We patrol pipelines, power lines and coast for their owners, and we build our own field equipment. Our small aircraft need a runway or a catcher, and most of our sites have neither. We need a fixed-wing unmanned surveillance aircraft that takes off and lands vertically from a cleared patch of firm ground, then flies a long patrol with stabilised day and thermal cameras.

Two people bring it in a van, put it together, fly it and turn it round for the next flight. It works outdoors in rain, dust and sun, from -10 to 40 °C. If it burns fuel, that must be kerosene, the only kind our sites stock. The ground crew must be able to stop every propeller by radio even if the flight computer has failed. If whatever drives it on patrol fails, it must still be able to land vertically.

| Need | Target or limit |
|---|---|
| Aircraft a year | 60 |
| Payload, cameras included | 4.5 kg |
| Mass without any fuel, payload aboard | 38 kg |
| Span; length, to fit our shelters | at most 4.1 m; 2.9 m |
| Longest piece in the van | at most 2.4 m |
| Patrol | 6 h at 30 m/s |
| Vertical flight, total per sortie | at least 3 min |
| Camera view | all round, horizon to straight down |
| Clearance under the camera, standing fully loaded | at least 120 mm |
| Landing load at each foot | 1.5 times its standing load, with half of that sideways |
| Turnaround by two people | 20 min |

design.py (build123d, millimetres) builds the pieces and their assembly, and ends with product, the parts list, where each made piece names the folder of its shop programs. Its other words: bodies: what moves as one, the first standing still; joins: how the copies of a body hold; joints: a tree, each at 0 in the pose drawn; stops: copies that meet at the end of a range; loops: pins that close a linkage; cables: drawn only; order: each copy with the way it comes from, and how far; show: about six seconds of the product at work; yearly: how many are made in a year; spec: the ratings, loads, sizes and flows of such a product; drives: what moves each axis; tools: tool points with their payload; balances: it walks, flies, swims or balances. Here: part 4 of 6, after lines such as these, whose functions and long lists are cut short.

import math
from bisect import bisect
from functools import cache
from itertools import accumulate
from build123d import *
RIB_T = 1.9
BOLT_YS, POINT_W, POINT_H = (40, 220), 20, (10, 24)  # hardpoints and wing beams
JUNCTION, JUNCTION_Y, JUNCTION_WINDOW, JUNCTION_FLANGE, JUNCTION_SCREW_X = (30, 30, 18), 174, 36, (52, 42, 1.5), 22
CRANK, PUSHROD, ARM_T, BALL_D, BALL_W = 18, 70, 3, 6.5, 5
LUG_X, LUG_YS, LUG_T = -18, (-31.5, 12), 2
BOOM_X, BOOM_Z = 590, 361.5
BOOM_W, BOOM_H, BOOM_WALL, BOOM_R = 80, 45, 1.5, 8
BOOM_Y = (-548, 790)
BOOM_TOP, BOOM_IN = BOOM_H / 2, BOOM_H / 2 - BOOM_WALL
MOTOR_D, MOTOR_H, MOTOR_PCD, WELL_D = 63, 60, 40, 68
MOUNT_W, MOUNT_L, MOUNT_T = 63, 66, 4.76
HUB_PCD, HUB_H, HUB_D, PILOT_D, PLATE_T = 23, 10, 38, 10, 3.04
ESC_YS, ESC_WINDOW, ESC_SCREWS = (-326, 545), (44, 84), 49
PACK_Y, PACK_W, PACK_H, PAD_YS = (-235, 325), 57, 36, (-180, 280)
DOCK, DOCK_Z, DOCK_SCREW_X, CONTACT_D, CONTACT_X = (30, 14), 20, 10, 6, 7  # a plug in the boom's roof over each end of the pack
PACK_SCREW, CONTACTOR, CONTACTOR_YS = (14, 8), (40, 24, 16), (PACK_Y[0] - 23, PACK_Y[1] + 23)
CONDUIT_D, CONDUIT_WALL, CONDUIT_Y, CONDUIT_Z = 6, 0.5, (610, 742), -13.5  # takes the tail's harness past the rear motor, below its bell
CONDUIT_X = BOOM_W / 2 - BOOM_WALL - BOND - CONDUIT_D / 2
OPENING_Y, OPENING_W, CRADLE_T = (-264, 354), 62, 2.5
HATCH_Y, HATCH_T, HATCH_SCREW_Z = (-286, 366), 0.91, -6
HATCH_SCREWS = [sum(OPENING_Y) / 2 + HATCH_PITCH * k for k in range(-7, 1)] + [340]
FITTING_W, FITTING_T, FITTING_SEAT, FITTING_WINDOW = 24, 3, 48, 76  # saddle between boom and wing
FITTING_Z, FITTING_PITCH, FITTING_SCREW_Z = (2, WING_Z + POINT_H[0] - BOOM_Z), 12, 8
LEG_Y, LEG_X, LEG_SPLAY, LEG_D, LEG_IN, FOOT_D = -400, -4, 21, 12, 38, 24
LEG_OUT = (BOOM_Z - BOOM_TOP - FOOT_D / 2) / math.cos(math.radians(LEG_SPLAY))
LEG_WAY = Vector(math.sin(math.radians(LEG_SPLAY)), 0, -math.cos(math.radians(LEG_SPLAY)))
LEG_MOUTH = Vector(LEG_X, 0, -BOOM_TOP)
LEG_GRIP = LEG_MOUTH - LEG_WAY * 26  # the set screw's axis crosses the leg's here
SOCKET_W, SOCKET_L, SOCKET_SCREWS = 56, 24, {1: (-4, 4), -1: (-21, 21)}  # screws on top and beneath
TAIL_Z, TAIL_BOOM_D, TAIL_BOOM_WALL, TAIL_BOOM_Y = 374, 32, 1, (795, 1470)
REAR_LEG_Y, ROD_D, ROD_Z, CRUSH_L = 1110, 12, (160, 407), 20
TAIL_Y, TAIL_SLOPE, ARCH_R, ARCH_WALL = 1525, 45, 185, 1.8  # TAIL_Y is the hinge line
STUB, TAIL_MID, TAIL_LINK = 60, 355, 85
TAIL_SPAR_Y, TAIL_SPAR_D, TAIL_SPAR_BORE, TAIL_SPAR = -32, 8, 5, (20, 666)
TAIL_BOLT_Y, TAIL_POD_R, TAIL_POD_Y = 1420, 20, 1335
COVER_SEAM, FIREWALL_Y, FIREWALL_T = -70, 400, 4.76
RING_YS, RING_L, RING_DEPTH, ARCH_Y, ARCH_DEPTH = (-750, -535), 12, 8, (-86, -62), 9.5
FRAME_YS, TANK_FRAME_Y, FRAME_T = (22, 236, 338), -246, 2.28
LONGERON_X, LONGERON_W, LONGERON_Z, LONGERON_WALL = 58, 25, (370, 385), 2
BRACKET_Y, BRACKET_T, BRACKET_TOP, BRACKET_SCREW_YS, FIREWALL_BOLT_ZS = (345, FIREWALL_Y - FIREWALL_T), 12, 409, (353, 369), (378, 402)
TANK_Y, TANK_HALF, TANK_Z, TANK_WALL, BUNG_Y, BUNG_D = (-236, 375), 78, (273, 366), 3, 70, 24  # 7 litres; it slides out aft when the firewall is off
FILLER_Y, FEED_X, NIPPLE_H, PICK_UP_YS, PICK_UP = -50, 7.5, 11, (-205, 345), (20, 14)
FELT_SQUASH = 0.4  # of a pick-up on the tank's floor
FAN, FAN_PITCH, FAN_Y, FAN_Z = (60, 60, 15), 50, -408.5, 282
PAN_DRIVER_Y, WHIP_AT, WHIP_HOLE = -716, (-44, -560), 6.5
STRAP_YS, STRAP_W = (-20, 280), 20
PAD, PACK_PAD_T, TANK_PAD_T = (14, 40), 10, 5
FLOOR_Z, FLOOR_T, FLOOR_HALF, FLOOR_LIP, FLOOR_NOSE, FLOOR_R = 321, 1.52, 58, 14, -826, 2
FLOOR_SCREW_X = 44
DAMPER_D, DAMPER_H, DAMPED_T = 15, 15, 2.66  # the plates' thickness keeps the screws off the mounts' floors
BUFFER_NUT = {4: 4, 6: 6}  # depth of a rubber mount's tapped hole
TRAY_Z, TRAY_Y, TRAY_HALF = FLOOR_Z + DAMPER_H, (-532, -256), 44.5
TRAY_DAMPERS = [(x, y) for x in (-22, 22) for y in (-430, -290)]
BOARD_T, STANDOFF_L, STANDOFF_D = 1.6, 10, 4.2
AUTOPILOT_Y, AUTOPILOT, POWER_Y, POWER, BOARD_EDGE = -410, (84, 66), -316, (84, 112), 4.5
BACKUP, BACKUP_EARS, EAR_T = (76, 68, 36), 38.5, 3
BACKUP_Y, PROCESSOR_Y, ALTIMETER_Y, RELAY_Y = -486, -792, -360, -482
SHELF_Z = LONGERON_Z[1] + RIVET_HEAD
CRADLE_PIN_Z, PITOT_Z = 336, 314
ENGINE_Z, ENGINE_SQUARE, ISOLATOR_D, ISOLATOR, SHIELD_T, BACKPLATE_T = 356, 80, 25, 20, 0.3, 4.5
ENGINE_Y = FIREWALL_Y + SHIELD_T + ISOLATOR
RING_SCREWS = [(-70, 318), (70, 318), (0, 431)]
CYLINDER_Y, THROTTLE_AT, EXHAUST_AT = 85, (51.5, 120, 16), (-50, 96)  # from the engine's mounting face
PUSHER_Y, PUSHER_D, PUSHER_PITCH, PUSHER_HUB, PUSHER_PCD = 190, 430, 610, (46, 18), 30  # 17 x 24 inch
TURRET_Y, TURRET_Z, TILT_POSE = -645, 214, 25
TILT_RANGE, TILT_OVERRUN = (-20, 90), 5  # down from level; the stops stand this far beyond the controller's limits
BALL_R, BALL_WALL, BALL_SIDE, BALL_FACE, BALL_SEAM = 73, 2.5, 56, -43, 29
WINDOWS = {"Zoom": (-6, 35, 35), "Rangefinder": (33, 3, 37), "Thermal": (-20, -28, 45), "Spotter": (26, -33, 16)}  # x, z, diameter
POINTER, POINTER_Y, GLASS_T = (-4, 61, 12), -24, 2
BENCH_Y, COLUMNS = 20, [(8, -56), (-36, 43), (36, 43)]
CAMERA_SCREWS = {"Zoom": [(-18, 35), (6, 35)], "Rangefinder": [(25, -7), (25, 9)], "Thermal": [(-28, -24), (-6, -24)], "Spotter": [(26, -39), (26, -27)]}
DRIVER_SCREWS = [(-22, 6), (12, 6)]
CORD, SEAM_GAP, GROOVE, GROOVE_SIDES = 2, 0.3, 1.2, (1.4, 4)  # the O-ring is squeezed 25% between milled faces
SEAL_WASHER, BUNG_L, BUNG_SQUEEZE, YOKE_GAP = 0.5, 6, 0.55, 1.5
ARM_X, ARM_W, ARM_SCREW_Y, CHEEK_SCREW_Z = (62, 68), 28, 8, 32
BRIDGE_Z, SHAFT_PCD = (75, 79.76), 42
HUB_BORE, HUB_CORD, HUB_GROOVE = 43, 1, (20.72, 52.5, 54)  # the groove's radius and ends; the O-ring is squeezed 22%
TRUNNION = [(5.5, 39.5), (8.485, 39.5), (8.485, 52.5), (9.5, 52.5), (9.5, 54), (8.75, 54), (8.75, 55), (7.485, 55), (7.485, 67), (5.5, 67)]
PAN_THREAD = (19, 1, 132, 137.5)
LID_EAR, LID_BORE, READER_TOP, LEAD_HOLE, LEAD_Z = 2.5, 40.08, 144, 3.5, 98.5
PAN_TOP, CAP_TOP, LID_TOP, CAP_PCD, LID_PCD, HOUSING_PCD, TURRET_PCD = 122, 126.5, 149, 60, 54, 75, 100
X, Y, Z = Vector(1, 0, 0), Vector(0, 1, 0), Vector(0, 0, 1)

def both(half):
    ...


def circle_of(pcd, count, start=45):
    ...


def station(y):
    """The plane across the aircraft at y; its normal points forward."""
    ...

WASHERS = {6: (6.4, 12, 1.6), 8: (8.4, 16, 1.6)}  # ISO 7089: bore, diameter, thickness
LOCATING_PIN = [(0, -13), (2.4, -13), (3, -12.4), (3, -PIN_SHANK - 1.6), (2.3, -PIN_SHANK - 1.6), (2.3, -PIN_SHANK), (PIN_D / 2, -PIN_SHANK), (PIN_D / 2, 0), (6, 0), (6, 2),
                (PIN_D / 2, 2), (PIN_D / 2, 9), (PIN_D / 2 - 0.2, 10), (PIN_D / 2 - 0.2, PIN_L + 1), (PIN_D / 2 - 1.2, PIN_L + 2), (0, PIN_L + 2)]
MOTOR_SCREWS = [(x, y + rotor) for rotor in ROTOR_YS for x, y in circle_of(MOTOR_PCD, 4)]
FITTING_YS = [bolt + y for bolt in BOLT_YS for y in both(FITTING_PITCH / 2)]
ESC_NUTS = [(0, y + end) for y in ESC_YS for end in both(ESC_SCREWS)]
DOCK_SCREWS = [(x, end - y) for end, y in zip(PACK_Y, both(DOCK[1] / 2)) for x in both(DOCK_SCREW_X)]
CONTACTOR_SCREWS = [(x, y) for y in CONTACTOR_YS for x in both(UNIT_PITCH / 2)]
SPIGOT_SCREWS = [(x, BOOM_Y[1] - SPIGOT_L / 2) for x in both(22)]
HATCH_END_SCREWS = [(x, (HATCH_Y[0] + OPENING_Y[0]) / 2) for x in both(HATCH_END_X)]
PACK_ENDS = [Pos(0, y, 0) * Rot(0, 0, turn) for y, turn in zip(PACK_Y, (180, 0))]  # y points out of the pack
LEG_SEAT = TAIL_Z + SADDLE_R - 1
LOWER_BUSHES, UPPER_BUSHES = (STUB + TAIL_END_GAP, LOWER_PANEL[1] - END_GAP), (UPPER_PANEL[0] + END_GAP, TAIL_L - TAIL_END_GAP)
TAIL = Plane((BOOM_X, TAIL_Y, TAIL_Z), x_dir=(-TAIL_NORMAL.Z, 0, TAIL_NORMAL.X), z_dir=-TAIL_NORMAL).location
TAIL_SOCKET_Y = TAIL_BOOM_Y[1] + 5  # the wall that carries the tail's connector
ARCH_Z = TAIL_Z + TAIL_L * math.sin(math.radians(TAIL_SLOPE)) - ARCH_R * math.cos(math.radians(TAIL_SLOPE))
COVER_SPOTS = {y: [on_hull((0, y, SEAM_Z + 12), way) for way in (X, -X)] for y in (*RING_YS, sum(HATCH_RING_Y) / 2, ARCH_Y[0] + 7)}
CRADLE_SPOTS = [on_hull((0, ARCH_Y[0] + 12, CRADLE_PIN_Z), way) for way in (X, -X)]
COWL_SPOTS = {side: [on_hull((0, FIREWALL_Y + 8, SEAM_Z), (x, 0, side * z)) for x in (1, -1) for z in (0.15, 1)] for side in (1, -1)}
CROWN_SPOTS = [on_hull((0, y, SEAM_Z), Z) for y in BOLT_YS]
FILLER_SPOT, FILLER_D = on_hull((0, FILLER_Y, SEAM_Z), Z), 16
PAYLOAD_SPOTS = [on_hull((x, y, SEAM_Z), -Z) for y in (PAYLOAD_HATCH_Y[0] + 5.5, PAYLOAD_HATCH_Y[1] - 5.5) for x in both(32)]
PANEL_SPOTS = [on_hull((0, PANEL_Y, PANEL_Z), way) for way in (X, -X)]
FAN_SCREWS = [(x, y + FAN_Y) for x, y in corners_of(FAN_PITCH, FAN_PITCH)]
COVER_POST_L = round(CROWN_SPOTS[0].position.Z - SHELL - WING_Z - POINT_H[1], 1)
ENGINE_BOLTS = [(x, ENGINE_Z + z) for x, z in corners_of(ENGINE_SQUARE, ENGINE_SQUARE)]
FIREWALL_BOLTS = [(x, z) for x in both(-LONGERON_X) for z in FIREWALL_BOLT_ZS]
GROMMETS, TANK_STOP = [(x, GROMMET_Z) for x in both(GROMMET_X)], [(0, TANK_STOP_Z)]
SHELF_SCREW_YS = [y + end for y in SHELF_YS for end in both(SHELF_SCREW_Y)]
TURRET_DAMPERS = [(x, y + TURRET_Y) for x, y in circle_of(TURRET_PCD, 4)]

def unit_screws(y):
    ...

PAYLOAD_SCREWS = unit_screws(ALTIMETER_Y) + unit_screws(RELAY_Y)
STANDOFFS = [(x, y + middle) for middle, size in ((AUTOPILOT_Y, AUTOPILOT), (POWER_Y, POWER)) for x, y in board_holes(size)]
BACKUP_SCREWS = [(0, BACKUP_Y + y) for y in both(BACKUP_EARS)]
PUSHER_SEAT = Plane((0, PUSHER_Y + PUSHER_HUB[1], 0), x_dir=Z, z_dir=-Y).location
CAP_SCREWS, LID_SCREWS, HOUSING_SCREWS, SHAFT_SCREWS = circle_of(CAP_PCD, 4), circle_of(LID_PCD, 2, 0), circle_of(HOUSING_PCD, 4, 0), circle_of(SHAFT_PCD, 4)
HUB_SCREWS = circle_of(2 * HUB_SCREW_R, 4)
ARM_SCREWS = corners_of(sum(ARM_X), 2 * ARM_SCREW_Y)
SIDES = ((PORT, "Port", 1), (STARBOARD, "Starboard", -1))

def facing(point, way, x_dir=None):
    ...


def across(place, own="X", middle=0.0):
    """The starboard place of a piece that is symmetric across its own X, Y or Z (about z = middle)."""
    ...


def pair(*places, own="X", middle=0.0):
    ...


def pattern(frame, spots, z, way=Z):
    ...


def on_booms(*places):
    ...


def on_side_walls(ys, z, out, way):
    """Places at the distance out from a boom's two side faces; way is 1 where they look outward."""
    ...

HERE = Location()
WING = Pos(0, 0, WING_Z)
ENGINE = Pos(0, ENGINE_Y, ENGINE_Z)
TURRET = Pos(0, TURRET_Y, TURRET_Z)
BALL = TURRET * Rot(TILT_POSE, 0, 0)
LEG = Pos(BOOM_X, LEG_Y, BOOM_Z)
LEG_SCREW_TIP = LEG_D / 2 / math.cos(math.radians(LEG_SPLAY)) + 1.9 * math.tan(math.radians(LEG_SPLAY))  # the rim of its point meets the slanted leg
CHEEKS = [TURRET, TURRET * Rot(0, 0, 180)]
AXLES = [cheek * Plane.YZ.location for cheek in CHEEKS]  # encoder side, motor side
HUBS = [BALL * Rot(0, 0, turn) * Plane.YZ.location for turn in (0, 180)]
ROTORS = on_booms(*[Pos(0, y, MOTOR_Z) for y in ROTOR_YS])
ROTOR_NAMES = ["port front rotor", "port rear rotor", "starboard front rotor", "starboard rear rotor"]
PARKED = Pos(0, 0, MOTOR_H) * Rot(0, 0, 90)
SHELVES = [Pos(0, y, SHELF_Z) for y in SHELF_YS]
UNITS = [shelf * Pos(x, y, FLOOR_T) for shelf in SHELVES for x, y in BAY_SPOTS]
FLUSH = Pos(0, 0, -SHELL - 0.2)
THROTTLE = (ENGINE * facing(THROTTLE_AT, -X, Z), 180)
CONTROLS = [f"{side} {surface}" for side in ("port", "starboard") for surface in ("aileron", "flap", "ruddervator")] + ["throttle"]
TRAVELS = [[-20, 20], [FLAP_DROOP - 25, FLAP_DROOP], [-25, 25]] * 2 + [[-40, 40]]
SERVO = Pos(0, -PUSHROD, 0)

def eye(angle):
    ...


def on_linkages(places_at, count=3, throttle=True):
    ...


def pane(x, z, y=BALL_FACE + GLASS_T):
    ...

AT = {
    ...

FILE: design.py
    "Throttle servo screw": pattern(THROTTLE[0] * SERVO, [(LUG_X, y) for y in LUG_YS], -LUG_T / 2, -Z),
    "Link body": on_linkages(lambda a: [SERVO * eye(a), eye(a) * Rot(180, 0, 0)]),
    "Link ball": on_linkages(lambda a: [SERVO * eye(a), eye(a)]),
    "Link screw": on_linkages(lambda a: [end * eye(a) * facing((BALL_W / 2, 0, 0), X) for end in (SERVO, HERE)]),
    "Pushrod": on_linkages(lambda a: [eye(a) * facing((0, -10, 0), Y)]),
    # booms
    "Boom tube": on_booms(HERE),
    "Front nacelle": on_booms(HERE),
    "Rear nacelle": on_booms(HERE),
    "Motor mount": [rotor * Pos(0, 0, -MOUNT_T) for rotor in ROTORS],
    "Lift motor stator": ROTORS,
    "Lift motor bell": ROTORS,
    "Motor screw": on_booms(*pattern(HERE, MOTOR_SCREWS, -BOOM_TOP, -Z)),
    "Lift propeller CCW": [ROTORS[k] * PARKED for k in (1, 2)],
    "Lift propeller CW": [ROTORS[k] * PARKED for k in (0, 3)],
    "Rotor hub plate": [rotor * Pos(0, 0, MOTOR_H + HUB_H) for rotor in ROTORS],
    "Rotor screw": [place for rotor in ROTORS for place in pattern(rotor, circle_of(HUB_PCD, 4), MOTOR_H + HUB_H + PLATE_T)],
    "Lift controller": on_booms(*[Pos(0, y, BOOM_TOP) for y in ESC_YS]),
    "Controller nut": on_booms(*pattern(HERE, ESC_NUTS, BOOM_IN, -Z)),
    "Controller screw": on_booms(*pattern(HERE, ESC_NUTS, BOOM_TOP + 3)),
    "Lift battery": on_booms(Pos(0, 0, -BOOM_TOP)),
    "Battery plug": on_booms(*[Pos(0, 0, -BOOM_TOP) * end for end in PACK_ENDS]),
    "Battery plug screw": on_booms(*pattern(HERE, DOCK_SCREWS, BOOM_TOP)),
    "Lift contactor": on_booms(*[Pos(0, y, BOOM_IN) * Rot(180, 0, 0) for y in CONTACTOR_YS]),
    "Contactor screw": on_booms(*pattern(HERE, CONTACTOR_SCREWS, BOOM_TOP)),
    "Battery hatch": on_booms(HERE),
    "Battery cradle": on_booms(*[Pos(0, 0, -BOOM_TOP) * end for end in PACK_ENDS]),
    "Pack screw": on_booms(*[Pos(0, 0, -BOOM_TOP) * end * facing((PACK_SCREW[0], CRADLE_T, PACK_SCREW[1]), Y) for end in PACK_ENDS]),
    "Battery pad": on_booms(*pattern(HERE, [(x, y) for x in both(20) for y in PAD_YS], BOOM_IN - PACK_PAD_T)),
    "Hatch nut": on_side_walls(HATCH_SCREWS, HATCH_SCREW_Z, -BOOM_WALL, -1),
    "Hatch end nut": on_booms(*pattern(HERE, HATCH_END_SCREWS, -BOOM_IN)),
    "Hatch screw": on_side_walls(HATCH_SCREWS, HATCH_SCREW_Z, HATCH_T, 1),
    "Hatch end screw": on_booms(*pattern(HERE, HATCH_END_SCREWS, -BOOM_TOP - HATCH_T, -Z)),
    "Boom plug": on_booms(Pos(0, JUNCTION_Y, BOOM_TOP)),
    "Conduit": pair(facing((BOOM_X + CONDUIT_X, 0, BOOM_Z + CONDUIT_Z), Y)),
    "Wing fitting": on_booms(*[Pos(0, y, 0) for y in BOLT_YS]),
    "Fitting nut": on_side_walls(FITTING_YS, FITTING_SCREW_Z, -BOOM_WALL, -1),
    "Fitting screw": on_side_walls(FITTING_YS, FITTING_SCREW_Z, FITTING_T, 1),
    "Leg socket": pair(LEG, own="Y"),
    "Leg socket screw": on_booms(*pattern(HERE, [(x, LEG_Y) for x in SOCKET_SCREWS[-1]], -BOOM_TOP, -Z), *pattern(HERE, [(x, LEG_Y + x) for x in SOCKET_SCREWS[1]], BOOM_TOP)),
    "Leg clamp screw": pair(LEG * facing(LEG_GRIP - X * (LEG_SCREW_TIP + 6), -X)),
    "Front leg": pair(LEG * facing(LEG_MOUTH, LEG_WAY)),
    "Ball foot": pair(LEG * facing(LEG_MOUTH + LEG_WAY * LEG_OUT, LEG_WAY)),
    "Tail boom socket": on_booms(Pos(0, BOOM_Y[1], 0)),
    "Tail boom socket screw": on_booms(*pattern(HERE, SPIGOT_SCREWS, -BOOM_TOP, -Z)),
    "Tail boom": pair(Pos(BOOM_X, 0, TAIL_Z)),
    "Plug holder": pair(facing((BOOM_X, TAIL_BOOM_Y[1], TAIL_Z), Y, -X)),
    "Boom end socket": pair(facing((BOOM_X, TAIL_BOOM_Y[1], TAIL_Z), Y, -X)),
    "Leg saddle": pair(Pos(BOOM_X, REAR_LEG_Y, 0)),
    "Rear leg": pair(Pos(BOOM_X, REAR_LEG_Y, 0)),
    "Leg rod": pair(Pos(BOOM_X, REAR_LEG_Y, 0)),
    "Leg washer": pair(Pos(BOOM_X, REAR_LEG_Y, LEG_SEAT)),
    "Leg nut": pair(Pos(BOOM_X, REAR_LEG_Y, LEG_SEAT + WASHERS[8][2])),
    # tail
    "Port tail socket": [Pos(BOOM_X, 0, TAIL_Z)],
    "Starboard tail socket": [Pos(-BOOM_X, 0, TAIL_Z)],
    "Tail plug": pair(facing((BOOM_X, TAIL_SOCKET_Y + 2, TAIL_Z), -Y, X)),
    "Tail bolt": pair(facing((BOOM_X + TAIL_POD_R - 1, TAIL_BOLT_Y, TAIL_Z), X)),
    "Tail nut": pair(facing((BOOM_X - TAIL_POD_R + 1, TAIL_BOLT_Y, TAIL_Z), -X)),
    "Port tail panel": [TAIL],
    "Starboard tail panel": [across(TAIL)],
    "Upper tail panel": pair(TAIL, own="Z"),
    "Tail arch": [Pos(0, TAIL_Y, ARCH_Z)],
    "Tail spar": pair(TAIL * facing((0, TAIL_SPAR_Y, 0), X)),
    "Hinge rod": pair(TAIL * facing((0, 0, 0), X)),
    "Tail hinge rib": pair(TAIL * Plane.YZ.offset(TAIL_MID - RIB_T / 2).location, own="Y"),
    "Port ruddervator": [TAIL],
    "Starboard ruddervator": [across(TAIL)],
    "Upper ruddervator": pair(TAIL, own="Z"),
    "Ruddervator bush": pair(*[TAIL * facing((end, 0, 0), X * s) for ends in (LOWER_BUSHES, UPPER_BUSHES) for end, s in zip(ends, (-1, 1))]),
    # fuselage
    "Belly": [HERE],
    "Nose cover": [HERE],
    "Weather strip": [HERE],
    "Arch strip": [HERE],
    "Deck": [HERE],
    "Wing cover": [HERE],
    "Cover post": [WING * Pos(0, y, POINT_H[1]) for y in BOLT_YS],
    "Wing cover screw": [Pos(spot.position) for spot in CROWN_SPOTS],
    "Nose ring": [HERE],
    "Bay ring": [HERE],
    "Cover arch": [HERE],
    "Cover insert": [spot * FLUSH for spots in COVER_SPOTS.values() for spot in spots],
    "Cover screw": [spot for spots in COVER_SPOTS.values() for spot in spots],
    "Cradle insert": [spot * FLUSH for spot in CRADLE_SPOTS],
    "Cradle pin": CRADLE_SPOTS,
    "Cradle screw": [spot * Pos(0, 0, 2) for spot in CRADLE_SPOTS],
    "Cowl ring": [HERE],
    "Cowl ring screw": pattern(station(FIREWALL_Y).location, RING_SCREWS, FIREWALL_T),
    "Cowl insert": [spot * FLUSH for spot in COWL_SPOTS[1] + COWL_SPOTS[-1]],
    "Cowl screw": COWL_SPOTS[1] + COWL_SPOTS[-1],
    "Upper cowl": [HERE],
    "Lower cowl": [HERE],
    "Upper lining": [HERE],
    "Lower lining": [HERE],
    "Turret collar": [HERE],
    "Tank frame": [station(TANK_FRAME_Y + FRAME_T).location],
    "Front wing frame": [station(FRAME_YS[0] + FRAME_T).location],
    "Rear wing frame": [station(FRAME_YS[1] + FRAME_T).location],
    "Aft frame": [station(FRAME_YS[2] + FRAME_T).location],
    "Frame trim": [station(y + FRAME_T).location for y in FRAME_YS],
    "Engine bracket": pair(Pos(LONGERON_X, 0, 0)),
    "Bracket screw": pair(*[Pos(LONGERON_X, y, LONGERON_Z[1]) for y in BRACKET_SCREW_YS]),
    "Firewall": [station(FIREWALL_Y).location],
    "Firewall bolt": pattern(station(FIREWALL_Y).location, FIREWALL_BOLTS, 0, -Z),
    "Heat shield": [station(FIREWALL_Y + SHIELD_T).location],
    "Firewall grommet": pattern(station(FIREWALL_Y).location, GROMMETS, 0),
    "Longeron": pair(Pos(LONGERON_X, 0, 0)),
    "Wing post": pair(*[Pos(LONGERON_X, y, 0) for y in BOLT_YS]),
    "Fuel tank": [HERE],
    "Tank fitting": [Pos(0, BUNG_Y, TANK_Z[1])],
    "Fuel pick-up": [Pos(0, y, TANK_Z[0] + TANK_WALL - FELT_SQUASH) for y in PICK_UP_YS],
    "Filler valve": [FILLER_SPOT],
    "Tank pad": pair(*[Pos(LONGERON_X, y, LONGERON_Z[0] - TANK_PAD_T) for y in STRAP_YS]),
    "Tank end pad": pattern(station(TANK_FRAME_Y + FRAME_T + PACK_PAD_T).location, [(x, 346) for x in both(24)], 0),
    "Tank buffer": pattern(station(FIREWALL_Y).location, TANK_STOP, FIREWALL_T),
    "Tank buffer nut": pattern(station(FIREWALL_Y).location, TANK_STOP, -SHIELD_T, -Z),
    "Tank strap": [Pos(0, y, 0) for y in STRAP_YS],
    "Equipment floor": [HERE],
    "Floor screw": pattern(HERE, [(x, y) for x in both(FLOOR_SCREW_X) for y in RING_YS], FLOOR_Z),
    "Floor nut": pattern(HERE, TRAY_DAMPERS + TURRET_DAMPERS, FLOOR_Z - FLOOR_T, -Z),
    "Damper": pattern(HERE, TRAY_DAMPERS + TURRET_DAMPERS, FLOOR_Z),
    "Tray screw": pattern(HERE, TRAY_DAMPERS, TRAY_Z + DAMPED_T),
    "Avionics tray": [Pos(0, 0, TRAY_Z)],
    "Standoff": pattern(HERE, STANDOFFS, TRAY_Z),
    "Autopilot board": [Pos(0, AUTOPILOT_Y, TRAY_Z + STANDOFF_L)],
    "Power board": [Pos(0, POWER_Y, TRAY_Z + STANDOFF_L)],
    "Board screw": pattern(HERE, STANDOFFS, TRAY_Z + STANDOFF_L + BOARD_T),
    "Backup battery": [Pos(0, BACKUP_Y, TRAY_Z + DAMPED_T)],
    "Tray nut": pattern(HERE, BACKUP_SCREWS, TRAY_Z, -Z),
    "Backup battery screw": pattern(HERE, BACKUP_SCREWS, TRAY_Z + DAMPED_T + EAR_T),
    "Video processor": [Pos(0, PROCESSOR_Y, FLOOR_Z)],
    "Altimeter": [Pos(0, ALTIMETER_Y, FLOOR_Z - FLOOR_T) * Rot(180, 0, 0)],
    "Relay payload": [Pos(0, RELAY_Y, FLOOR_Z - FLOOR_T) * Rot(180, 0, 0)],
    "Relay antenna": [Pos(*WHIP_AT, FLOOR_Z)],
    "Pan driver": [Pos(0, PAN_DRIVER_Y, FLOOR_Z)],
    "Pan driver screw": pattern(HERE, unit_screws(PAN_DRIVER_Y), FLOOR_Z - FLOOR_T, -Z),
    "Processor screw": pattern(HERE, unit_screws(PROCESSOR_Y), FLOOR_Z - FLOOR_T, -Z),
    "Payload nut": pattern(HERE, PAYLOAD_SCREWS, FLOOR_Z),
    "Payload screw": pattern(HERE, PAYLOAD_SCREWS, FLOOR_Z - FLOOR_T - EAR_T, -Z),
    "Payload hatch": [HERE],
    "Bay fan": [Pos(0, FAN_Y, FAN_Z)],
    "Fan screw": pattern(HERE, FAN_SCREWS, FAN_Z + EAR_T),
    "Hatch ring": [HERE],
    "Payload hatch insert": [spot * FLUSH for spot in PAYLOAD_SPOTS],
    "Payload hatch screw": PAYLOAD_SPOTS,
    "Pitot tube": [facing((0, RING_YS[0] + RING_L / 2, PITOT_Z), -Y)],
    "Arming plug": PANEL_SPOTS[:1],
    "Master switch": PANEL_SPOTS[1:],
    "Equipment shelf": SHELVES,
    "Shelf nut": pair(*[Pos(LONGERON_X, y, LONGERON_Z[1]) for y in SHELF_SCREW_YS]),
    "Shelf screw": pair(*[Pos(LONGERON_X, y, SHELF_Z + FLOOR_T) for y in SHELF_SCREW_YS]),
    "Unit screw": [place for bay in UNITS for place in pattern(bay, unit_screws(0), -FLOOR_T, -Z)],
    "Navigation receiver": [UNITS[0]],
    "Data radio": [UNITS[1]],
    "Air data unit": [UNITS[2]],
    "Video radio": [UNITS[3]],
    "Generator regulator": [UNITS[4]],
    "Engine controller": [UNITS[5]],
    "Ignition cut-off": [UNITS[6]],
    "Fuel pump": [UNITS[7]],
    # engine
    "Engine isolator": pattern(station(FIREWALL_Y).location, ENGINE_BOLTS, -SHIELD_T, -Z),
    "Isolator nut": pattern(station(FIREWALL_Y).location, ENGINE_BOLTS, FIREWALL_T),
    "Engine screw": pattern(station(ENGINE_Y).location, ENGINE_BOLTS, -BACKPLATE_T, -Z),
    "Engine": [ENGINE],
    "Exhaust wrap": [ENGINE],
    "Crankshaft": [ENGINE],
    "Throttle lever": [THROTTLE[0] * Rot(THROTTLE[1], 0, 0)],
    "Pusher propeller": [ENGINE * PUSHER_SEAT],
    "Pusher hub plate": [ENGINE * PUSHER_SEAT * Pos(0, 0, -PLATE_T)],
    "Pusher screw": pattern(ENGINE * PUSHER_SEAT, circle_of(PUSHER_PCD, 6), -PLATE_T, -Z),
    # turret
    "Turret plate": [TURRET * Pos(0, 0, PAN_TOP)],
    "Turret screw": pattern(TURRET, circle_of(TURRET_PCD, 4), PAN_TOP + DAMPED_T),
    "Housing screw": pattern(TURRET, HOUSING_SCREWS, PAN_TOP + DAMPED_T),
    "Pan housing": [TURRET],
    "Pan cap": [TURRET],
    "Cap screw": pattern(TURRET, CAP_SCREWS, CAP_TOP),
    "Pan shaft": [TURRET],
    "Shaft screw": pattern(TURRET, SHAFT_SCREWS, 83),
    "Pan nut": [TURRET * Pos(0, 0, 131)],
    "Lower pan bearing outer ring": [TURRET * Pos(0, 0, 88)],
    "Lower pan bearing inner ring": [TURRET * Pos(0, 0, 88)],
    "Upper pan bearing outer ring": [TURRET * Pos(0, 0, 124)],
    "Upper pan bearing inner ring": [TURRET * Pos(0, 0, 124)],
    "Pan stator": [TURRET * Pos(0, 0, 101)],
    "Pan magnet rotor": [TURRET * Pos(0, 0, 101)],
    "Encoder ring": [TURRET * Pos(0, 0, 137.5), AXLES[0] * Pos(0, 0, 44.5)],
    "Encoder reader": [TURRET * Pos(0, 0, 139), HUBS[0] * Pos(0, 0, 45.5)],
    "Pan lid": [TURRET],
    "Lid screw": pattern(TURRET, LID_SCREWS, CAP_TOP + LID_EAR),
    "Slip ring body": [TURRET * Pos(0, 0, LID_TOP)],
    "Slip ring rotor": [TURRET * Pos(0, 0, LID_TOP)],
    "Slip ring sleeve": [TURRET * Pos(0, 0, LID_TOP)],
    "Yoke bridge": [TURRET * Pos(0, 0, BRIDGE_Z[0])],
    "Yoke arm": [axle * Pos(0, 0, ARM_X[0]) for axle in AXLES],
    "Arm screw": pattern(TURRET, ARM_SCREWS, BRIDGE_Z[1]),
    "Trunnion": AXLES,
    "Breather bung": AXLES[:1],
    "Cable bung": AXLES[1:],
    "Trunnion set screw": [cheek * facing((sum(ARM_X) / 2, 0, -TRUNNION[-2][0] - 6), -Z) for cheek in CHEEKS],
    "Yoke cover": CHEEKS,
    "Cheek screw": [cheek * facing((ARM_X[1] + 2, y, CHEEK_SCREW_Z), X) for cheek in CHEEKS for y in both(ARM_SCREW_Y)],
    "Tilt hub": HUBS,
    "Hub seal": [hub * Pos(0, 0, sum(HUB_GROOVE[1:]) / 2) for hub in HUBS],
    "Hub screw": [place for hub in HUBS for place in pattern(hub, HUB_SCREWS, BALL_SIDE + 2)],
    "Tilt bearing outer ring": [hub * Pos(0, 0, 55) for hub in HUBS],
    "Tilt bearing inner ring": [axle * Pos(0, 0, 55) for axle in AXLES],
    "Tilt stator": [HUBS[1] * Pos(0, 0, 42.5)],
    "Tilt magnet rotor": [AXLES[1] * Pos(0, 0, 42.5)],
    "Front ball shell": [BALL],
    "Rear ball shell": [BALL],
    "Ball seal": [BALL * Pos(0, BALL_SEAM + (SEAM_GAP - GROOVE) / 2, 0)],
    "Ball insert": pattern(BALL * station(BENCH_Y).location, COLUMNS, 0, -Z),
    "Sealing washer": pattern(BALL * station(BENCH_Y).location, COLUMNS, -RIB_T - 6, -Z),
    "Shell screw": pattern(BALL * station(BENCH_Y).location, COLUMNS, -RIB_T - 6 - SEAL_WASHER, -Z),
    "Optical bench": [BALL * station(BENCH_Y + RIB_T).location],
    "Zoom camera": [BALL],
    "Laser rangefinder": [BALL],
    "Thermal camera": [BALL],
    "Spotter camera": [BALL],
    "Camera screw": pattern(BALL * station(BENCH_Y).location, sum(CAMERA_SCREWS.values(), []), -RIB_T, -Z),
    "Laser pointer": [BALL * facing((POINTER[0], POINTER_Y + 0.5, POINTER[1]), Y)],
    "Zoom window": [pane(*WINDOWS["Zoom"][:2])],
    "Rangefinder window": [pane(*WINDOWS["Rangefinder"][:2])],
    "Thermal window": [pane(*WINDOWS["Thermal"][:2])],
    "Spotter window": [pane(*WINDOWS["Spotter"][:2])],
    "Pointer window": [pane(*POINTER[:2], POINTER_Y)],
    "Gimbal driver": [BALL],
    "Driver screw": pattern(BALL * station(BENCH_Y).location, DRIVER_SCREWS, 0),
}


# ---------------------------------------------------------------- pieces

GREY = "#b4b4b0 paint"
SKINS, ALLOY = ("aluminium 6061-T6", GREY), ("aluminium 6061-T6", "anodised aluminium")
STRONG, BENT = ("aluminium 7075-T6", "anodised aluminium"), ("aluminium 5052-H32", "anodised aluminium")
NYLON, PAINTED, TURRET_SHELL = ("PA12", "dark grey plastic"), ("PA12", GREY), ("PA12", "#bdbacb paint")
FORMED, FOAM = ("PC", GREY), ("foam", "black foam")
PITCH = {2: 0.4, 3: 0.5, 4: 0.7, 6: 1}


def made(folder, material, finish, threads=()):
    return {"folder": folder, "material": material, "finish": finish} | ({"threads": threads} if threads else {})


def standard(name):
    return {"bought": name}


def unit(name, grams, material, finish, threads=()):
    return {"bought": name, "grams": grams, "material": material, "finish": finish} | ({"threads": threads} if threads else {})


def thread(d, pitch, start, end, male=False):
    start, end = ([0, 0, p] if isinstance(p, (int, float)) else list(p) for p in (start, end))
    return {"male": male, "d": d, "pitch": pitch, "from": start, "to": end}


def tapped(d, spots, start, end, frame=HERE):
    return [thread(d, PITCH[d], *[(frame * Pos(x, y, z)).position for z in (start, end)]) for x, y in spots]


def boxed(name, grams, finish="black paint"):
    return unit(name, grams, "abs" if "plastic" in finish else "aluminium", finish, tapped(3, unit_screws(0), 0, 8))


def buffer(across, high, d, stud, grams):
    threads = [thread(d, PITCH[d], 0, -stud, male=True), thread(d, PITCH[d], high, high - BUFFER_NUT[d])]
    return unit(f"rubber buffer mount {across} x {high} M{d}, stud {stud} mm and tapped hole", grams, "rubber CR on steel plates", "black rubber", threads)


def camera(kind, name, grams):
    return unit(name, grams, "aluminium", "black paint", tapped(3, CAMERA_SCREWS[kind], 0, 7, station(BENCH_Y).location))


def window(d, stuff, grams):
    return unit(f"coated {stuff} optical window {d} x {GLASS_T}", grams, "glass", "#1c2420 plastic")


SERVO_NAME = "sealed servo actuator 15 mm, CAN, 10 to 32 V, plug-in lead, steel gears 250:1, two output bearings, magnetic encoder, 2 N m"
MOTOR_NAME = "brushless outrunner motor 5538, 160 KV, 44.4 V, 4.5 kW peak, two shielded bearings, parking encoder"
ENGINE_NAME = "heavy-fuel two-stroke piston motor (aero engine) 79 cm3, 3 kW at 5500 rpm, injected, with starter-generator, muffler and crank encoder"
PAN_MOTOR_NAME = "frameless gimbal torque motor 50 x 14, bore 26, wound for 28 V, 0.42 N m"
TILT_MOTOR_NAME = "frameless gimbal torque motor 40 x 8, bore 17, wound for 28 V, 0.1 N m"
ENCODER_NAME = "magnetic encoder ring 24, bore 17, and annular reader 40, absolute 17 bit"
SLIP_RING_NAME = "capsule slip ring 12, 12 ways of 2 A, with Ethernet"
SOCKET = unit("blind-mating circular socket 14, keyed, floating insert, 4 pins and coax", 5, "aluminium", "black paint")
PLUG = unit("blind-mating circular plug 14, keyed, 4 pins and coax", 6, "aluminium", "black paint")
BUSH = unit("flanged plain bush 4 x 5.5 x 6, flange 9.5, plastic", 0.15, "acetal", "dark grey plastic")
EYE_THREAD = thread(3, 0.5, (ARM_T, 0, -CRANK), (0, 0, -CRANK))
SERVO_POST_THREADS = tapped(2, [(LUG_X, y) for y in LUG_YS], LUG_T / 2, LUG_T / 2 + 6, facing(THROTTLE_AT, -X, Z) * SERVO)
PUSHER_THREADS = tapped(4, circle_of(PUSHER_PCD, 6), PUSHER_HUB[1], PUSHER_HUB[1] + 11, PUSHER_SEAT)
DRIVER_THREADS = tapped(3, DRIVER_SCREWS, -RIB_T, -RIB_T - 7, station(BENCH_Y).location)
DOCK_THREADS = tapped(3, [(x, -DOCK[1] / 2) for x in both(DOCK_SCREW_X)], BOOM_TOP + BOOM_IN, BOOM_TOP + BOOM_IN - 8)
PACK_THREADS = [hole for end in PACK_ENDS for hole in tapped(3, [PACK_SCREW], 0, 7, end * station(0).location)]

PIECES = {
    # wing
    "Centre upper skin": made("centre_upper_skin", *SKINS),
    "Centre lower skin": made("centre_lower_skin", *SKINS),
    "Port upper skin": made("port_upper_skin", *SKINS),
    "Port lower skin": made("port_lower_skin", *SKINS),
    "Starboard upper skin": made("starboard_upper_skin", *SKINS),
    "Starboard lower skin": made("starboard_lower_skin", *SKINS),
    "Centre nose strip": made("centre_nose_strip", *BENT),
    "Port nose strip": made("port_nose_strip", *BENT),
    "Starboard nose strip": made("starboard_nose_strip", *BENT),
    "Centre stringer": made("centre_stringer", *BENT),
    "Outer stringer": made("outer_stringer", *BENT),
    "Centre edge strip": made("edge_strip", *NYLON),
    "Outer edge strip": made("edge_strip", *NYLON),
    "Centre spar": made("centre_spar", *ALLOY),
    "Outer spar": made("outer_spar", *STRONG),
    "Wing joiner": made("wing_joiner", *STRONG),
    "Joiner sleeve": made("joiner_sleeve", *NYLON),
    "Centre web": made("centre_web", *BENT),
    "Outer web": made("outer_web", *BENT),
    "Centre rib": made("centre_rib", *ALLOY),
    "Root rib": made("root_rib", *ALLOY),
    "Second rib": made("second_rib", *ALLOY),
    "Third rib": made("third_rib", *ALLOY),
    "Fourth rib": made("fourth_rib", *ALLOY),
    "Tip rib": made("tip_rib", *ALLOY),
    "Boom hardpoint": made("boom_hardpoint", *ALLOY),
    "Wing beam": made("wing_beam", *ALLOY, [thread(4, 0.7, *POINT_H)]),

    "Locating pin": made("locating_pin", *STRONG, [thread(6, 1, LOCATING_PIN[3][1], LOCATING_PIN[0][1], male=True)]),
    "Pin washer": standard("ISO7089 M6"),
    "Pin nut": standard("ISO7040 M6"),
    "Latch pin": unit("self-locking ball-lock pin 4, grip 14, with spring-loaded balls and push button", 7, "stainless steel", "#b02020 paint"),
    "Wing bolt, nylon patch": standard("ISO4762 M6x25"),
    "Boom bolt, nylon patch": standard("ISO4762 M6x25"),
    "Key hole plug": unit("blanking grommet 12", 0.6, "rubber EPDM", "grey rubber"),
    "Port winglet": made("port_winglet", *PAINTED),
    "Starboard winglet": made("starboard_winglet", *PAINTED),
    "Winglet screw": standard("TAPPING 2.9x9.5"),
    "Radio antenna": unit("sleeve dipole antenna 2.4 GHz, 5 x 85", 5, "pa6", "grey plastic"),
    "Port front fairing": made("port_front_fairing", *PAINTED),
    "Port rear fairing": made("port_rear_fairing", *PAINTED),
    "Starboard front fairing": made("starboard_front_fairing", *PAINTED),
    "Starboard rear fairing": made("starboard_rear_fairing", *PAINTED),
    "Wing pod": made("wing_pod", *PAINTED),
    "Light dome": made("light_dome", "resin", "clear"),
    "Antenna cap": made("antenna_cap", *PAINTED),
    "Landing light": unit("LED landing light module 28 V 3 W", 28, "aluminium", "chrome"),
    "Heading antenna": unit("GNSS heading receiver with patch antenna L1 L2, CAN, 28 V", 20, "abs", "black plastic"),
    "Junction frame": made("junction_frame", *NYLON),
    "Harness junction": unit("potted terminal block for CAN and 28 V, 5 plug-in ways and a floating blind-mating socket, a 1.5 A electronic fuse in each branch", 28, "pa6", "black plastic"),
    "Junction screw": standard("TAPPING 2.2x6.5"),
    "Rib grommet": unit("cable grommet 14 x 11, groove 2", 0.7, "rubber EPDM", "black rubber"),
    "Wing socket": SOCKET,
    "Wing plug": PLUG,
    # control surfaces and linkages
    "Aileron": made("aileron", *SKINS),
    "Flap": made("flap", *SKINS),
    "Surface rib": made("surface_rib", *PAINTED),
    "Horn rib": made("horn_rib", *NYLON),
    "Surface edge strip": made("edge_strip", *NYLON),
    "Hinge bush": BUSH,
    "Hinge pin": standard("ISO2338 4x24"),
    "Aileron pin": standard("ISO2338 4x35"),
    "Flap pin": made("flap_pin", *STRONG),
    "Hinge insert": standard("INSERT M3x4"),
    "Hinge set screw, thread lock": standard("ISO4026 M3x8"),
    "Hinge block": made("hinge_block", *PAINTED),
    "Pin guide": made("hinge_block", *PAINTED),
    "Control horn": made("control_horn", *PAINTED),
    "Horn screw": standard("TAPPING 2.2x6.5"),
    "Pushrod hood": made("pushrod_hood", *PAINTED),
    "Horn insert": standard("INSERT M3x4"),
    "Port servo frame": made("port_servo_frame", *NYLON),
    "Starboard servo frame": made("starboard_servo_frame", *NYLON),
    "Wing servo cover": made("wing_servo_cover", *SKINS),
    "Tail servo cover": made("tail_servo_cover", *SKINS),
    "Servo cover screw": standard("TAPPING 2.2x6.5"),
    "Servo case": unit(SERVO_NAME, 42, "aluminium", "#8c1c1c paint"),
    "Servo arm": unit(SERVO_NAME, 4, "aluminium", "aluminium", [EYE_THREAD]),
    "Servo screw": standard("TAPPING 2.2x6.5"),
    "Throttle servo screw, thread lock": standard("ISO4762 M2x6"),
    "Link body": unit("ball link M3, bore 3", 1, "aluminium", "black paint", [thread(3, 0.5, (0, 17, 0), (0, 8, 0))]),
    "Link ball": unit("ball link M3, bore 3", 0.7, "stainless steel", "chrome"),
    "Link screw, thread lock": standard("ISO7380 M3x8"),
    "Pushrod, thread lock": standard("ROD M3x50"),
    # booms
    "Boom tube": made("boom_tube", *SKINS),
    "Front nacelle": made("front_nacelle", *PAINTED),
    "Rear nacelle": made("rear_nacelle", *PAINTED),
    "Motor mount": made("motor_mount", *ALLOY),
    "Lift motor stator": unit(MOTOR_NAME, 560, "steel", "copper", tapped(4, circle_of(MOTOR_PCD, 4), 0, 7.5)),
    "Lift motor bell": unit(MOTOR_NAME, 290, "steel", "dark grey paint", tapped(4, circle_of(HUB_PCD, 4), MOTOR_H, MOTOR_H - 9)),
    "Motor screw, thread lock": standard("ISO7380 M4x12"),
    "Lift propeller CCW": unit("carbon propeller 28 x 10, two blades, CCW", 125, "carbon fibre", "grey paint"),
    "Lift propeller CW": unit("carbon propeller 28 x 10, two blades, CW", 125, "carbon fibre", "grey paint"),
    "Rotor hub plate": made("rotor_hub_plate", *ALLOY),
    "Rotor screw, thread lock": standard("ISO4762 M4x20"),
    "Lift controller": unit("brushless speed controller 14S 120 A, CAN, rotor parking, on its heat sink", 210, "aluminium", "aluminium"),
    "Controller nut": standard("CLINCH M3"),
    "Controller screw, thread lock": standard("ISO7380 M3x8"),
    "Lift battery": unit("lithium-ion battery pack in a hard case, 12S 44.4 V 9 Ah 400 Wh 25C, with fuse, protection board and thermistor", 2700, "cells in an abs case", "#2b4a7a plastic", PACK_THREADS),
    "Battery plug": unit("blind-mating two-pole power plug, floating 6 mm contacts, 150 A", 24, "pa6", "#d9a400 plastic", DOCK_THREADS),
    "Battery plug screw, nylon patch": standard("ISO7380 M3x8"),
    "Lift contactor": boxed("solid-state contactor 60 V 150 A with precharge, normally open, isolated 10 to 32 V input", 32),
    "Contactor screw, thread lock": standard("ISO7380 M3x8"),
    "Battery hatch": made("battery_hatch", "aluminium 5052-H32", GREY),
    "Battery cradle": made("battery_cradle", *NYLON),
    "Pack screw, nylon patch": standard("ISO7380 M3x8"),
    "Battery pad": made("battery_pad", *FOAM),
    "Hatch nut": standard("CLINCH M4"),
    "Hatch end nut": standard("CLINCH M4"),
    "Hatch screw, nylon patch": standard("ISO7380 M4x6"),
    "Hatch end screw, nylon patch": standard("ISO7380 M4x6"),
    "Boom plug": unit("blind-mating rectangular panel plug, keyed, 5 pins of 5 A", 6, "pa6", "black plastic"),
    "Conduit": made("conduit", *ALLOY),
    "Wing fitting": made("wing_fitting", *ALLOY),
    "Fitting nut": standard("CLINCH M4"),
    "Fitting screw, thread lock": standard("ISO7380 M4x8"),
    "Leg socket": made("leg_socket", *ALLOY),
    "Leg socket screw, thread lock": standard("ISO7380 M4x8"),
    "Leg clamp screw, thread lock": standard("ISO4026 M5x6"),
    "Front leg": unit("pultruded GFRP rod 12, cut to 388, 42 GPa, 900 MPa in bending", 86, "GFRP", GREY),
    "Ball foot": unit("rubber ball tip 24 for 12 rod", 8, "rubber NBR", "dark grey rubber"),
    "Tail boom socket": made("tail_boom_socket", *ALLOY),
    "Tail boom socket screw, thread lock": standard("ISO7380 M4x8"),
    "Tail boom": made("tail_boom", *SKINS),
    "Plug holder": made("plug_holder", *NYLON),
    "Boom end socket": SOCKET,
    "Leg saddle": made("leg_saddle", *PAINTED),
    "Rear leg": made("rear_leg", *PAINTED),
    "Leg rod": made("leg_rod", *STRONG, [thread(8, 1.25, ROD_Z[1], LEG_SEAT + WASHERS[8][2], male=True)]),
    "Leg washer": standard("ISO7089 M8"),
    "Leg nut": standard("ISO7040 M8"),
    # tail
    "Port tail socket": made("port_tail_socket", *PAINTED),
    "Starboard tail socket": made("starboard_tail_socket", *PAINTED),
    "Tail plug": PLUG,
    "Tail bolt": standard("ISO4762 M4x45"),
    "Tail nut": standard("ISO10511 M4"),
    "Port tail panel": made("port_tail_panel", *PAINTED),
    "Starboard tail panel": made("starboard_tail_panel", *PAINTED),
    "Upper tail panel": made("upper_tail_panel", *PAINTED),
    "Tail arch": made("tail_arch", *PAINTED),
    "Tail spar": made("tail_spar", *STRONG),
    "Hinge rod": made("hinge_rod", *STRONG),
    "Tail hinge rib": made("tail_hinge_rib", *SKINS),
    "Port ruddervator": made("port_ruddervator", *PAINTED),
    "Starboard ruddervator": made("starboard_ruddervator", *PAINTED),
    "Upper ruddervator": made("upper_ruddervator", *PAINTED),
    "Ruddervator bush": BUSH,
    # fuselage
    "Belly": made("belly", *FORMED),
    "Nose cover": made("nose_cover", *FORMED),
    "Weather strip": unit("self-adhesive EPDM weather strip 14 x 2, 1.7 m", 55, "rubber EPDM", "black rubber"),
    "Arch strip": unit("self-adhesive EPDM weather strip 5 x 2, 0.32 m", 4, "rubber EPDM", "black rubber"),
    "Deck": made("deck", *FORMED),
    "Wing cover": made("wing_cover", *FORMED),
    "Cover post": made("cover_post", *ALLOY, [thread(4, 0.7, -1.5, -7, male=True), thread(3, 0.5, COVER_POST_L, COVER_POST_L - 8)]),
    "Wing cover screw, nylon patch": standard("ISO7380 M3x6"),
    "Nose ring": made("nose_ring", *NYLON),
    "Bay ring": made("bay_ring", *NYLON),
    "Cover arch": made("cover_arch", *NYLON),
    "Cover insert": standard("INSERT M3x4"),
    "Cover screw, nylon patch": standard("ISO7380 M3x6"),
    "Cradle insert": standard("INSERT M3x6"),
    "Cradle pin": made("cradle_pin", *ALLOY),
    "Cradle screw, nylon patch": standard("ISO4762 M3x10"),
    "Cowl ring": made("cowl_ring", *NYLON),
    "Cowl ring screw": standard("TAPPING 2.9x13"),
    "Cowl insert": standard("INSERT M3x4"),
    "Cowl screw, nylon patch": standard("ISO7380 M3x6"),
    "Upper cowl": made("upper_cowl", *PAINTED),
    "Lower cowl": made("lower_cowl", *PAINTED),
    "Upper lining": unit("aluminised glass-cloth heat shield tape 50 x 0.75, self-adhesive, 1 m", 35, "glass fabric", "silver fabric"),
    "Lower lining": unit("aluminised glass-cloth heat shield tape 50 x 0.75, self-adhesive, 0.7 m", 24, "glass fabric", "silver fabric"),
    "Turret collar": made("turret_collar", *TURRET_SHELL),
    "Tank frame": made("tank_frame", *ALLOY),
    "Front wing frame": made("front_wing_frame", *ALLOY),
    "Rear wing frame": made("rear_wing_frame", *ALLOY),
    "Aft frame": made("aft_frame", *ALLOY),
    "Frame trim": unit("rubber edge trim, U section for 2.3 sheet, 0.45 m", 6, "rubber NBR", "black rubber"),
    "Engine bracket": made("engine_bracket", *ALLOY),
    "Bracket screw, thread lock": standard("ISO7380 M4x12"),
    "Firewall": made("firewall", *ALLOY),
    "Firewall bolt, thread lock": standard("ISO4762 M6x16"),
    "Heat shield": made("heat_shield", "stainless steel 304", "stainless steel"),
    "Firewall grommet": unit("firewall grommet 14 x 11, groove 5", 1, "silicone", "black rubber"),
    "Longeron": made("longeron", *ALLOY),
    "Wing post": made("wing_post", *STRONG),
    "Fuel tank": made("fuel_tank", "HDPE", "white plastic"),
    "Tank fitting": unit("tank bung 24 with filler, feed stalk and float vent valve", 24, "rubber FKM", "black rubber"),
    "Fuel pick-up": unit("weighted felt fuel clunk 20, whose wet membrane shuts out air", 14, "felt", "white fabric"),
    "Filler valve": unit("flush dry-break fuelling valve 16 with vent", 14, "aluminium", "aluminium"),
    "Tank pad": made("tank_pad", *FOAM),
    "Tank end pad": made("battery_pad", *FOAM),
    "Tank buffer": buffer(ISOLATOR_D, ISOLATOR, 6, 18, 29),
    "Tank buffer nut": standard("ISO7040 M6"),
    "Tank strap": unit("hook-and-loop webbing strap 20 x 600", 12, "fabric", "black fabric"),
    "Equipment floor": made("equipment_floor", *BENT),
    "Floor screw": standard("TAPPING 2.9x9.5"),
    "Floor nut": standard("CLINCH M4"),
    "Damper": buffer(DAMPER_D, DAMPER_H, 4, 10, 7),
    "Tray screw, thread lock": standard("ISO7380 M4x6"),
    "Avionics tray": made("avionics_tray", *ALLOY),
    "Standoff": standard("STANDOFF M3x10"),
    "Autopilot board": made("autopilot_board", "FR4", "green"),
    "Power board": made("power_board", "FR4", "green"),
    "Board screw, thread lock": standard("ISO7380 M3x6"),
    "Backup battery": unit("lithium-ion backup battery pack in a hard case, 7S 25.2 V 2.6 Ah, with fuse, protection board and thermistor", 390, "cells in an abs case", "#2b4a7a plastic"),
    "Tray nut": standard("CLINCH M3"),
    "Backup battery screw, nylon patch": standard("ISO7380 M3x8"),
    "Video processor": boxed("video tracker, encoder and recorder 28 V 20 W", 480),
    "Altimeter": unit("laser altimeter 50 m, CAN, 5 V", 40, "aluminium", "black paint"),
    "Relay payload": unit("signals receiver and communications relay 28 V 25 W", 620, "aluminium", "black paint"),
    "Relay antenna": unit("broadband stub antenna 80 on a bulkhead socket", 14, "pa6", "black plastic"),
    "Pan driver": boxed("brushless gimbal axis controller with encoder input, CAN, 28 V 4 A peak", 26),
    "Pan driver screw, nylon patch": standard("ISO7380 M3x6"),
    "Processor screw, nylon patch": standard("ISO7380 M3x6"),
    "Payload nut": standard("CLINCH M3"),
    "Payload screw, nylon patch": standard("ISO4762 M3x8"),
    "Payload hatch": made("payload_hatch", *PAINTED),
    "Bay fan": unit("axial fan 60 x 60 x 15, 12 V 3 W, 40 m3/h, IP55", 45, "pbt", "black plastic"),
    "Fan screw": standard("TAPPING 2.9x9.5"),
    "Hatch ring": made("hatch_ring", *NYLON),
    "Payload hatch insert": standard("INSERT M3x4"),
    "Payload hatch screw, nylon patch": standard("ISO7380 M3x6"),
    "Pitot tube": unit("pitot tube 6 x 210", 14, "aluminium", "aluminium"),
    "Arming plug": unit("arming plug and sealed panel socket 12, 5 A", 8, "pa6", "#b02020 plastic"),
    "Master switch": unit("sealed two-pole rotary master switch 12, 28 V 15 A", 14, "pa6", "black plastic"),
    "Equipment shelf": made("equipment_shelf", *BENT),
    "Shelf nut": unit("blind rivet nut M3, flat head, sheet 0.5-2, steel", 0.9, "zinc steel", "zinc steel", [thread(3, 0.5, -4.5, -8.2)]),
    "Shelf screw, nylon patch": standard("ISO7380 M3x10"),
    "Unit screw, nylon patch": standard("ISO7380 M3x6"),
    "Navigation receiver": boxed("GNSS receiver with patch antenna and compass, CAN, 5 V", 90, "white plastic"),
    "Data radio": boxed("command and telemetry radio 12 V 8 W", 170),
    "Air data unit": boxed("air data computer, CAN, 5 V", 55),
    "Video radio": boxed("video transmitter 12 V 15 W", 190),
    "Generator regulator": boxed("starter-generator controller, three-phase rectifier and regulator 28 V 300 W", 260),
    "Engine controller": boxed("engine control unit with ignition driver, CAN, 12 V", 110),
    "Ignition cut-off": boxed("emergency stop receiver 28 V with antenna and sealed two-pole cut-off relay 5 A, open from switch-on until released by radio", 60, "#b02020 plastic"),
    "Fuel pump": boxed("fuel pump 12 V 3 bar with filter and regulator", 140, "aluminium"),
    # engine
    "Engine isolator": buffer(ISOLATOR_D, ISOLATOR, 6, 18, 29),
    "Isolator nut": standard("ISO7040 M6"),
    "Engine screw, thread lock": standard("ISO4762 M6x10"),
    "Engine": unit(ENGINE_NAME, 5700, "steel and aluminium", "dark grey paint", SERVO_POST_THREADS),
    "Exhaust wrap": unit("basalt exhaust insulating tape 25 x 1.5, two layers, wired on, 800 C", 18, "basalt fabric", "grey fabric"),
    "Crankshaft": unit(ENGINE_NAME, 225, "steel", "steel", PUSHER_THREADS),
    "Throttle lever": unit(ENGINE_NAME, 6, "steel", "steel", [EYE_THREAD]),
    "Pusher propeller": unit("carbon pusher propeller 17 x 24, three blades", 125, "carbon fibre", "black plastic"),
    "Pusher hub plate": made("pusher_hub_plate", *ALLOY),
    "Pusher screw, thread lock": standard("ISO4762 M4x30"),
    # turret
    "Turret plate": made("turret_plate", *ALLOY),
    "Turret screw, thread lock": standard("ISO7380 M4x6"),
    "Housing screw, thread lock": standard("ISO4762 M3x8"),
    "Pan housing": made("pan_housing", *ALLOY),
    "Pan cap": made("pan_cap", *ALLOY),
    "Cap screw, thread lock": standard("ISO4762 M3x10"),
    "Pan shaft": made("pan_shaft", *ALLOY, [thread(*PAN_THREAD, male=True)]),
    "Shaft screw, thread lock": standard("ISO4762 M3x8"),
    "Pan nut, thread lock": unit("slotted lock nut M19x1, 27 wide, 6 thick", 12, "stainless steel", "stainless steel", [thread(19, 1, 0, 6)]),
    "Lower pan bearing outer ring": unit("thin section bearing 30 x 42 x 7, radial, 2.9 kN", 14.8, "bearing steel", "ground steel"),
    "Lower pan bearing inner ring": unit("thin section bearing 30 x 42 x 7, radial, 2.9 kN", 10.2, "bearing steel", "ground steel"),
    "Upper pan bearing outer ring": {"bought": "BEARING 6804"},
    "Upper pan bearing inner ring": {"bought": "BEARING 6804"},
    "Pan stator": unit(PAN_MOTOR_NAME, 113, "laminated silicon steel", "copper"),
    "Pan magnet rotor": unit(PAN_MOTOR_NAME, 48.8, "steel ring with neodymium magnets", "nickel"),
    "Encoder ring": unit(ENCODER_NAME, 12, "stainless steel", "black plastic"),
    "Encoder reader": unit(ENCODER_NAME, 8, "FR4", "green"),
    "Pan lid": made("pan_lid", *NYLON),
    "Lid screw, thread lock": standard("ISO7380 M3x6"),
    "Slip ring body": unit(SLIP_RING_NAME, 7, "pa6", "black plastic"),
    "Slip ring rotor": unit(SLIP_RING_NAME, 3, "pa6", "brass"),
    "Slip ring sleeve": unit("soft silicone sleeve 7.5 x 13.5 x 5, a flexible coupling", 0.6, "silicone", "black rubber"),
    "Yoke bridge": made("yoke_bridge", *ALLOY),
    "Yoke arm": made("yoke_arm", *ALLOY),
    "Arm screw, thread lock": standard("ISO4762 M3x12"),
    "Trunnion": made("trunnion", *ALLOY),
    "Breather bung": unit("rubber bung 11 with breather membrane", 0.7, "rubber FKM", "black rubber"),
    "Cable bung": unit("rubber cable seal 11 x 2.5", 0.7, "rubber FKM", "black rubber"),
    "Trunnion set screw, thread lock": standard("ISO4026 M3x6"),
    "Yoke cover": made("yoke_cover", *TURRET_SHELL),
    "Cheek screw, thread lock": standard("ISO7380 M3x6"),
    "Tilt hub": made("tilt_hub", *ALLOY),
    "Hub seal": unit("FKM O-ring 41 x 1", 0.2, "rubber FKM", "black rubber"),
    "Hub screw": standard("TAPPING 2.2x6.5"),
    "Tilt bearing outer ring": {"bought": "BEARING 6802"},
    "Tilt bearing inner ring": {"bought": "BEARING 6802"},
    "Tilt stator": unit(TILT_MOTOR_NAME, 61, "laminated silicon steel", "copper"),
    "Tilt magnet rotor": unit(TILT_MOTOR_NAME, 22.4, "steel ring with neodymium magnets", "nickel"),
    "Front ball shell": made("front_ball_shell", *TURRET_SHELL),
    "Rear ball shell": made("rear_ball_shell", *TURRET_SHELL),
    "Ball seal": unit("FKM O-ring 122 x 2", 2.3, "rubber FKM", "black rubber"),
    "Ball insert": standard("INSERT M3x4"),
    "Sealing washer": unit("sealing washer 3.1 x 5.8 x 0.5", 0.02, "pa6", "white plastic"),
    "Shell screw, thread lock": standard("ISO4762 M3x12"),
    "Optical bench": made("optical_bench", *ALLOY),
    "Zoom camera": camera("Zoom", "daylight block camera, 10 x zoom, 12 V", 160),
    "Laser rangefinder": camera("Rangefinder", "laser rangefinder module 5 km", 85),
    "Thermal camera": camera("Thermal", "thermal camera core 640 x 512 with 35 mm lens", 240),
    "Spotter camera": camera("Spotter", "wide-angle spotter camera", 35),
    "Camera screw, thread lock": standard("ISO7380 M3x6"),
    "Laser pointer": unit("infrared laser pointer module 8 x 22", 5, "brass", "black paint"),
    "Zoom window": window(WINDOWS["Zoom"][2], "glass", 5),
    "Rangefinder window": window(WINDOWS["Rangefinder"][2], "glass", 5.5),
    "Thermal window": window(WINDOWS["Thermal"][2], "germanium", 17),
    "Spotter window": window(WINDOWS["Spotter"][2], "glass", 1),
    "Pointer window": window(POINTER[2], "glass", 0.6),
    "Gimbal driver": unit("brushless gimbal controller with gyros, tilt driver and camera hub, CAN, 28 V 4 A peak", 45, "FR4", "green", DRIVER_THREADS),
    "Driver screw, thread lock": standard("ISO7380 M3x6"),
}


# ---------------------------------------------------------------- bodies, joints and drives

FULL_NAMES = {name.partition(",")[0]: name for name in PIECES}


def every(*names):
    return [f"{FULL_NAMES[name]}-{k + 1}" for name in names for k in range(len(AT[name]))]


def share(name, k, of=2):
    """The k-th of so many equal lots of a piece's copies: port and starboard, unless said otherwise."""
    size = len(AT[name]) // of
    return every(name)[k * size:(k + 1) * size]


def one(name, k=0):
    return every(name)[k]


def hinge(name, on, place, axis, travel=None):
    joint = {"name": name, "type": "hinge", "on": on, "moves": name, "at": place.position, "axis": axis}
    return joint | ({"range": travel} if travel else {})


def x_of(place):
    return place.x_axis.direction


def surface_core(side, kind):
    """The horn rib and the edge strips of an aileron or a flap."""
    *aileron, flap = share("Surface edge strip", side)
    return [one("Horn rib", 2 * side + kind), *(aileron, [flap])[kind]]


def surface_copies(k):
    """What swings with control k: the skin first."""
    side, kind = divmod(k, 3)
    if CONTROLS[k] == "throttle":
        return every("Throttle lever")
    if kind == 2:
        return [one(f"{SIDES[side][1]} ruddervator"), one("Upper ruddervator", side), *share("Ruddervator bush", side), one("Horn insert", k)]
    n = 2 * side + kind
    return [one(("Aileron", "Flap")[kind], side), *share("Surface rib", n, 4), *surface_core(side, kind), *share("Hinge bush", n, 4),
            one("Control horn", n), *share("Horn screw", n, 4), one("Horn insert", k)]


PROPELLERS = ["Lift propeller CW-1", "Lift propeller CCW-1", "Lift propeller CCW-2", "Lift propeller CW-2"]
CAMERAS = every("Zoom camera", "Laser rangefinder", "Thermal camera", "Spotter camera")
PANES = every("Zoom window", "Rangefinder window", "Thermal window", "Spotter window", "Pointer window")
HINGES = on_linkages(lambda a: [HERE])

BODIES = {"airframe": [],
          "pusher": every("Crankshaft", "Pusher propeller", "Pusher hub plate", "Pusher screw"),
          "turret pan": every("Pan shaft", "Shaft screw", "Pan nut", "Lower pan bearing inner ring", "Upper pan bearing inner ring", "Pan magnet rotor", "Encoder ring", "Slip ring rotor", "Slip ring sleeve",
                              "Yoke bridge", "Yoke arm", "Arm screw", "Trunnion", "Trunnion set screw", "Breather bung", "Cable bung", "Yoke cover", "Cheek screw", "Tilt bearing inner ring", "Tilt magnet rotor"),
          "turret tilt": every("Front ball shell", "Rear ball shell", "Tilt hub", "Hub seal", "Hub screw", "Tilt bearing outer ring", "Tilt stator", "Ball seal", "Ball insert", "Sealing washer", "Shell screw",
                               "Optical bench", "Camera screw", "Laser pointer", "Gimbal driver", "Driver screw") + CAMERAS + PANES + ["Encoder reader-2"]}
JOINTS = [hinge("pusher", "airframe", ENGINE * Pos(0, PUSHER_Y, 0), -Y), hinge("turret pan", "airframe", TURRET * Pos(0, 0, 108), Z),
          hinge("turret tilt", "turret pan", TURRET, X, [end - TILT_POSE for end in TILT_RANGE])]
DRIVES = [{"joint": "pusher", "by": ["Engine-1", "Crankshaft-1"], "rated": 5, "peak": 5.5, "speed": 5500 * 6},
          {"joint": "turret pan", "by": ["Pan stator-1", "Pan magnet rotor-1"], "rated": 0.42, "peak": 0.75, "speed": 120},
          {"joint": "turret tilt", "by": ["Tilt magnet rotor-1", "Tilt stator-1"], "rated": 0.1, "peak": 0.28, "speed": 120}]
LOOPS = []
for k, name in enumerate(ROTOR_NAMES):
    BODIES[name] = [one("Lift motor bell", k), PROPELLERS[k], one("Rotor hub plate", k), *share("Rotor screw", k, 4)]
    JOINTS.append(hinge(name, "airframe", ROTORS[k] * PARKED, Z if "CCW" in PROPELLERS[k] else -Z))
    DRIVES.append({"joint": name, "by": [one("Lift motor stator", k), one("Lift motor bell", k)], "rated": 4, "peak": 7, "speed": 6000 * 6})
for k, name in enumerate(CONTROLS):
    axis, balls = x_of(HINGES[k]), AT["Link ball"][2 * k:2 * k + 2]
    BODIES[name] = surface_copies(k) + [one("Link ball", 2 * k + 1), one("Link screw", 2 * k + 1)]
    BODIES[f"{name} servo"] = [one("Servo arm", k), one("Link ball", 2 * k), one("Link screw", 2 * k)]
    BODIES[f"{name} pushrod"] = [one("Pushrod", k), *share("Link body", k, 7)]
    JOINTS += [hinge(name, "airframe", HINGES[k], axis, TRAVELS[k]), hinge(f"{name} servo", "airframe", HINGES[k] * SERVO, axis, TRAVELS[k]),
               hinge(f"{name} pushrod", f"{name} servo", balls[0], axis)]
    LOOPS.append({"between": [f"{name} pushrod", name], "at": balls[1].position, "axis": axis})
    DRIVES.append({"joint": name, "by": [one("Servo case", k), one("Servo arm", k)], "rated": 0.35, "peak": 2, "speed": 300})  # peak is the servo's stall torque



# "glue" is also the retaining compound of the turret's bearings and motors, the thread lock of the cover posts, the peelable silicone of
# the pods' caps, and the sealant under panel sockets whose back nuts aren't drawn
# "press" is also a clinched nut or standoff, a heat-set insert (knurls not drawn) and a power plug in its sprung contact; "crimp" is a set rivet nut
JOINS = []


def join(how, copies, hosts):
    """Each copy to each host."""
    listed = lambda c: [c] if isinstance(c, str) else c
    JOINS.extend([copy, host, how] for copy in listed(copies) for host in listed(hosts))


def join_in_turn(how, copies, hosts):
    JOINS.extend([copy, host, how] for copy, host in zip(copies, hosts))


RIB_NAMES = ["Root rib", "Second rib", "Third rib", "Fourth rib", "Tip rib"]
FRAMES = every("Tank frame", "Front wing frame", "Rear wing frame", "Aft frame")
CENTRE_SKINS = every("Centre lower skin", "Centre upper skin")
join("glue", every("Centre rib"), every("Centre spar", "Centre web", "Centre nose strip") + CENTRE_SKINS)
join("glue", every("Centre web", "Centre nose strip", "Centre edge strip"), CENTRE_SKINS)
join("glue", every("Centre stringer"), "Centre upper skin-1")
join("glue", every("Junction frame"), "Centre lower skin-1")
join("press", every("Key hole plug"), "Centre upper skin-1")
join_in_turn("snap", every("Latch pin"), every("Boom hardpoint")[1::2])
join_in_turn("glue", every("Cover post"), every("Wing beam"))
join("glue", every("Centre lower skin", "Joiner sleeve"), "Centre spar-1")
join_in_turn("press", every("Hinge bush"), every("Surface rib"))
join_in_turn("glue", every("Hinge pin"), every("Hinge block")[::2])
join("glue", every("Pin guide"), CENTRE_SKINS)
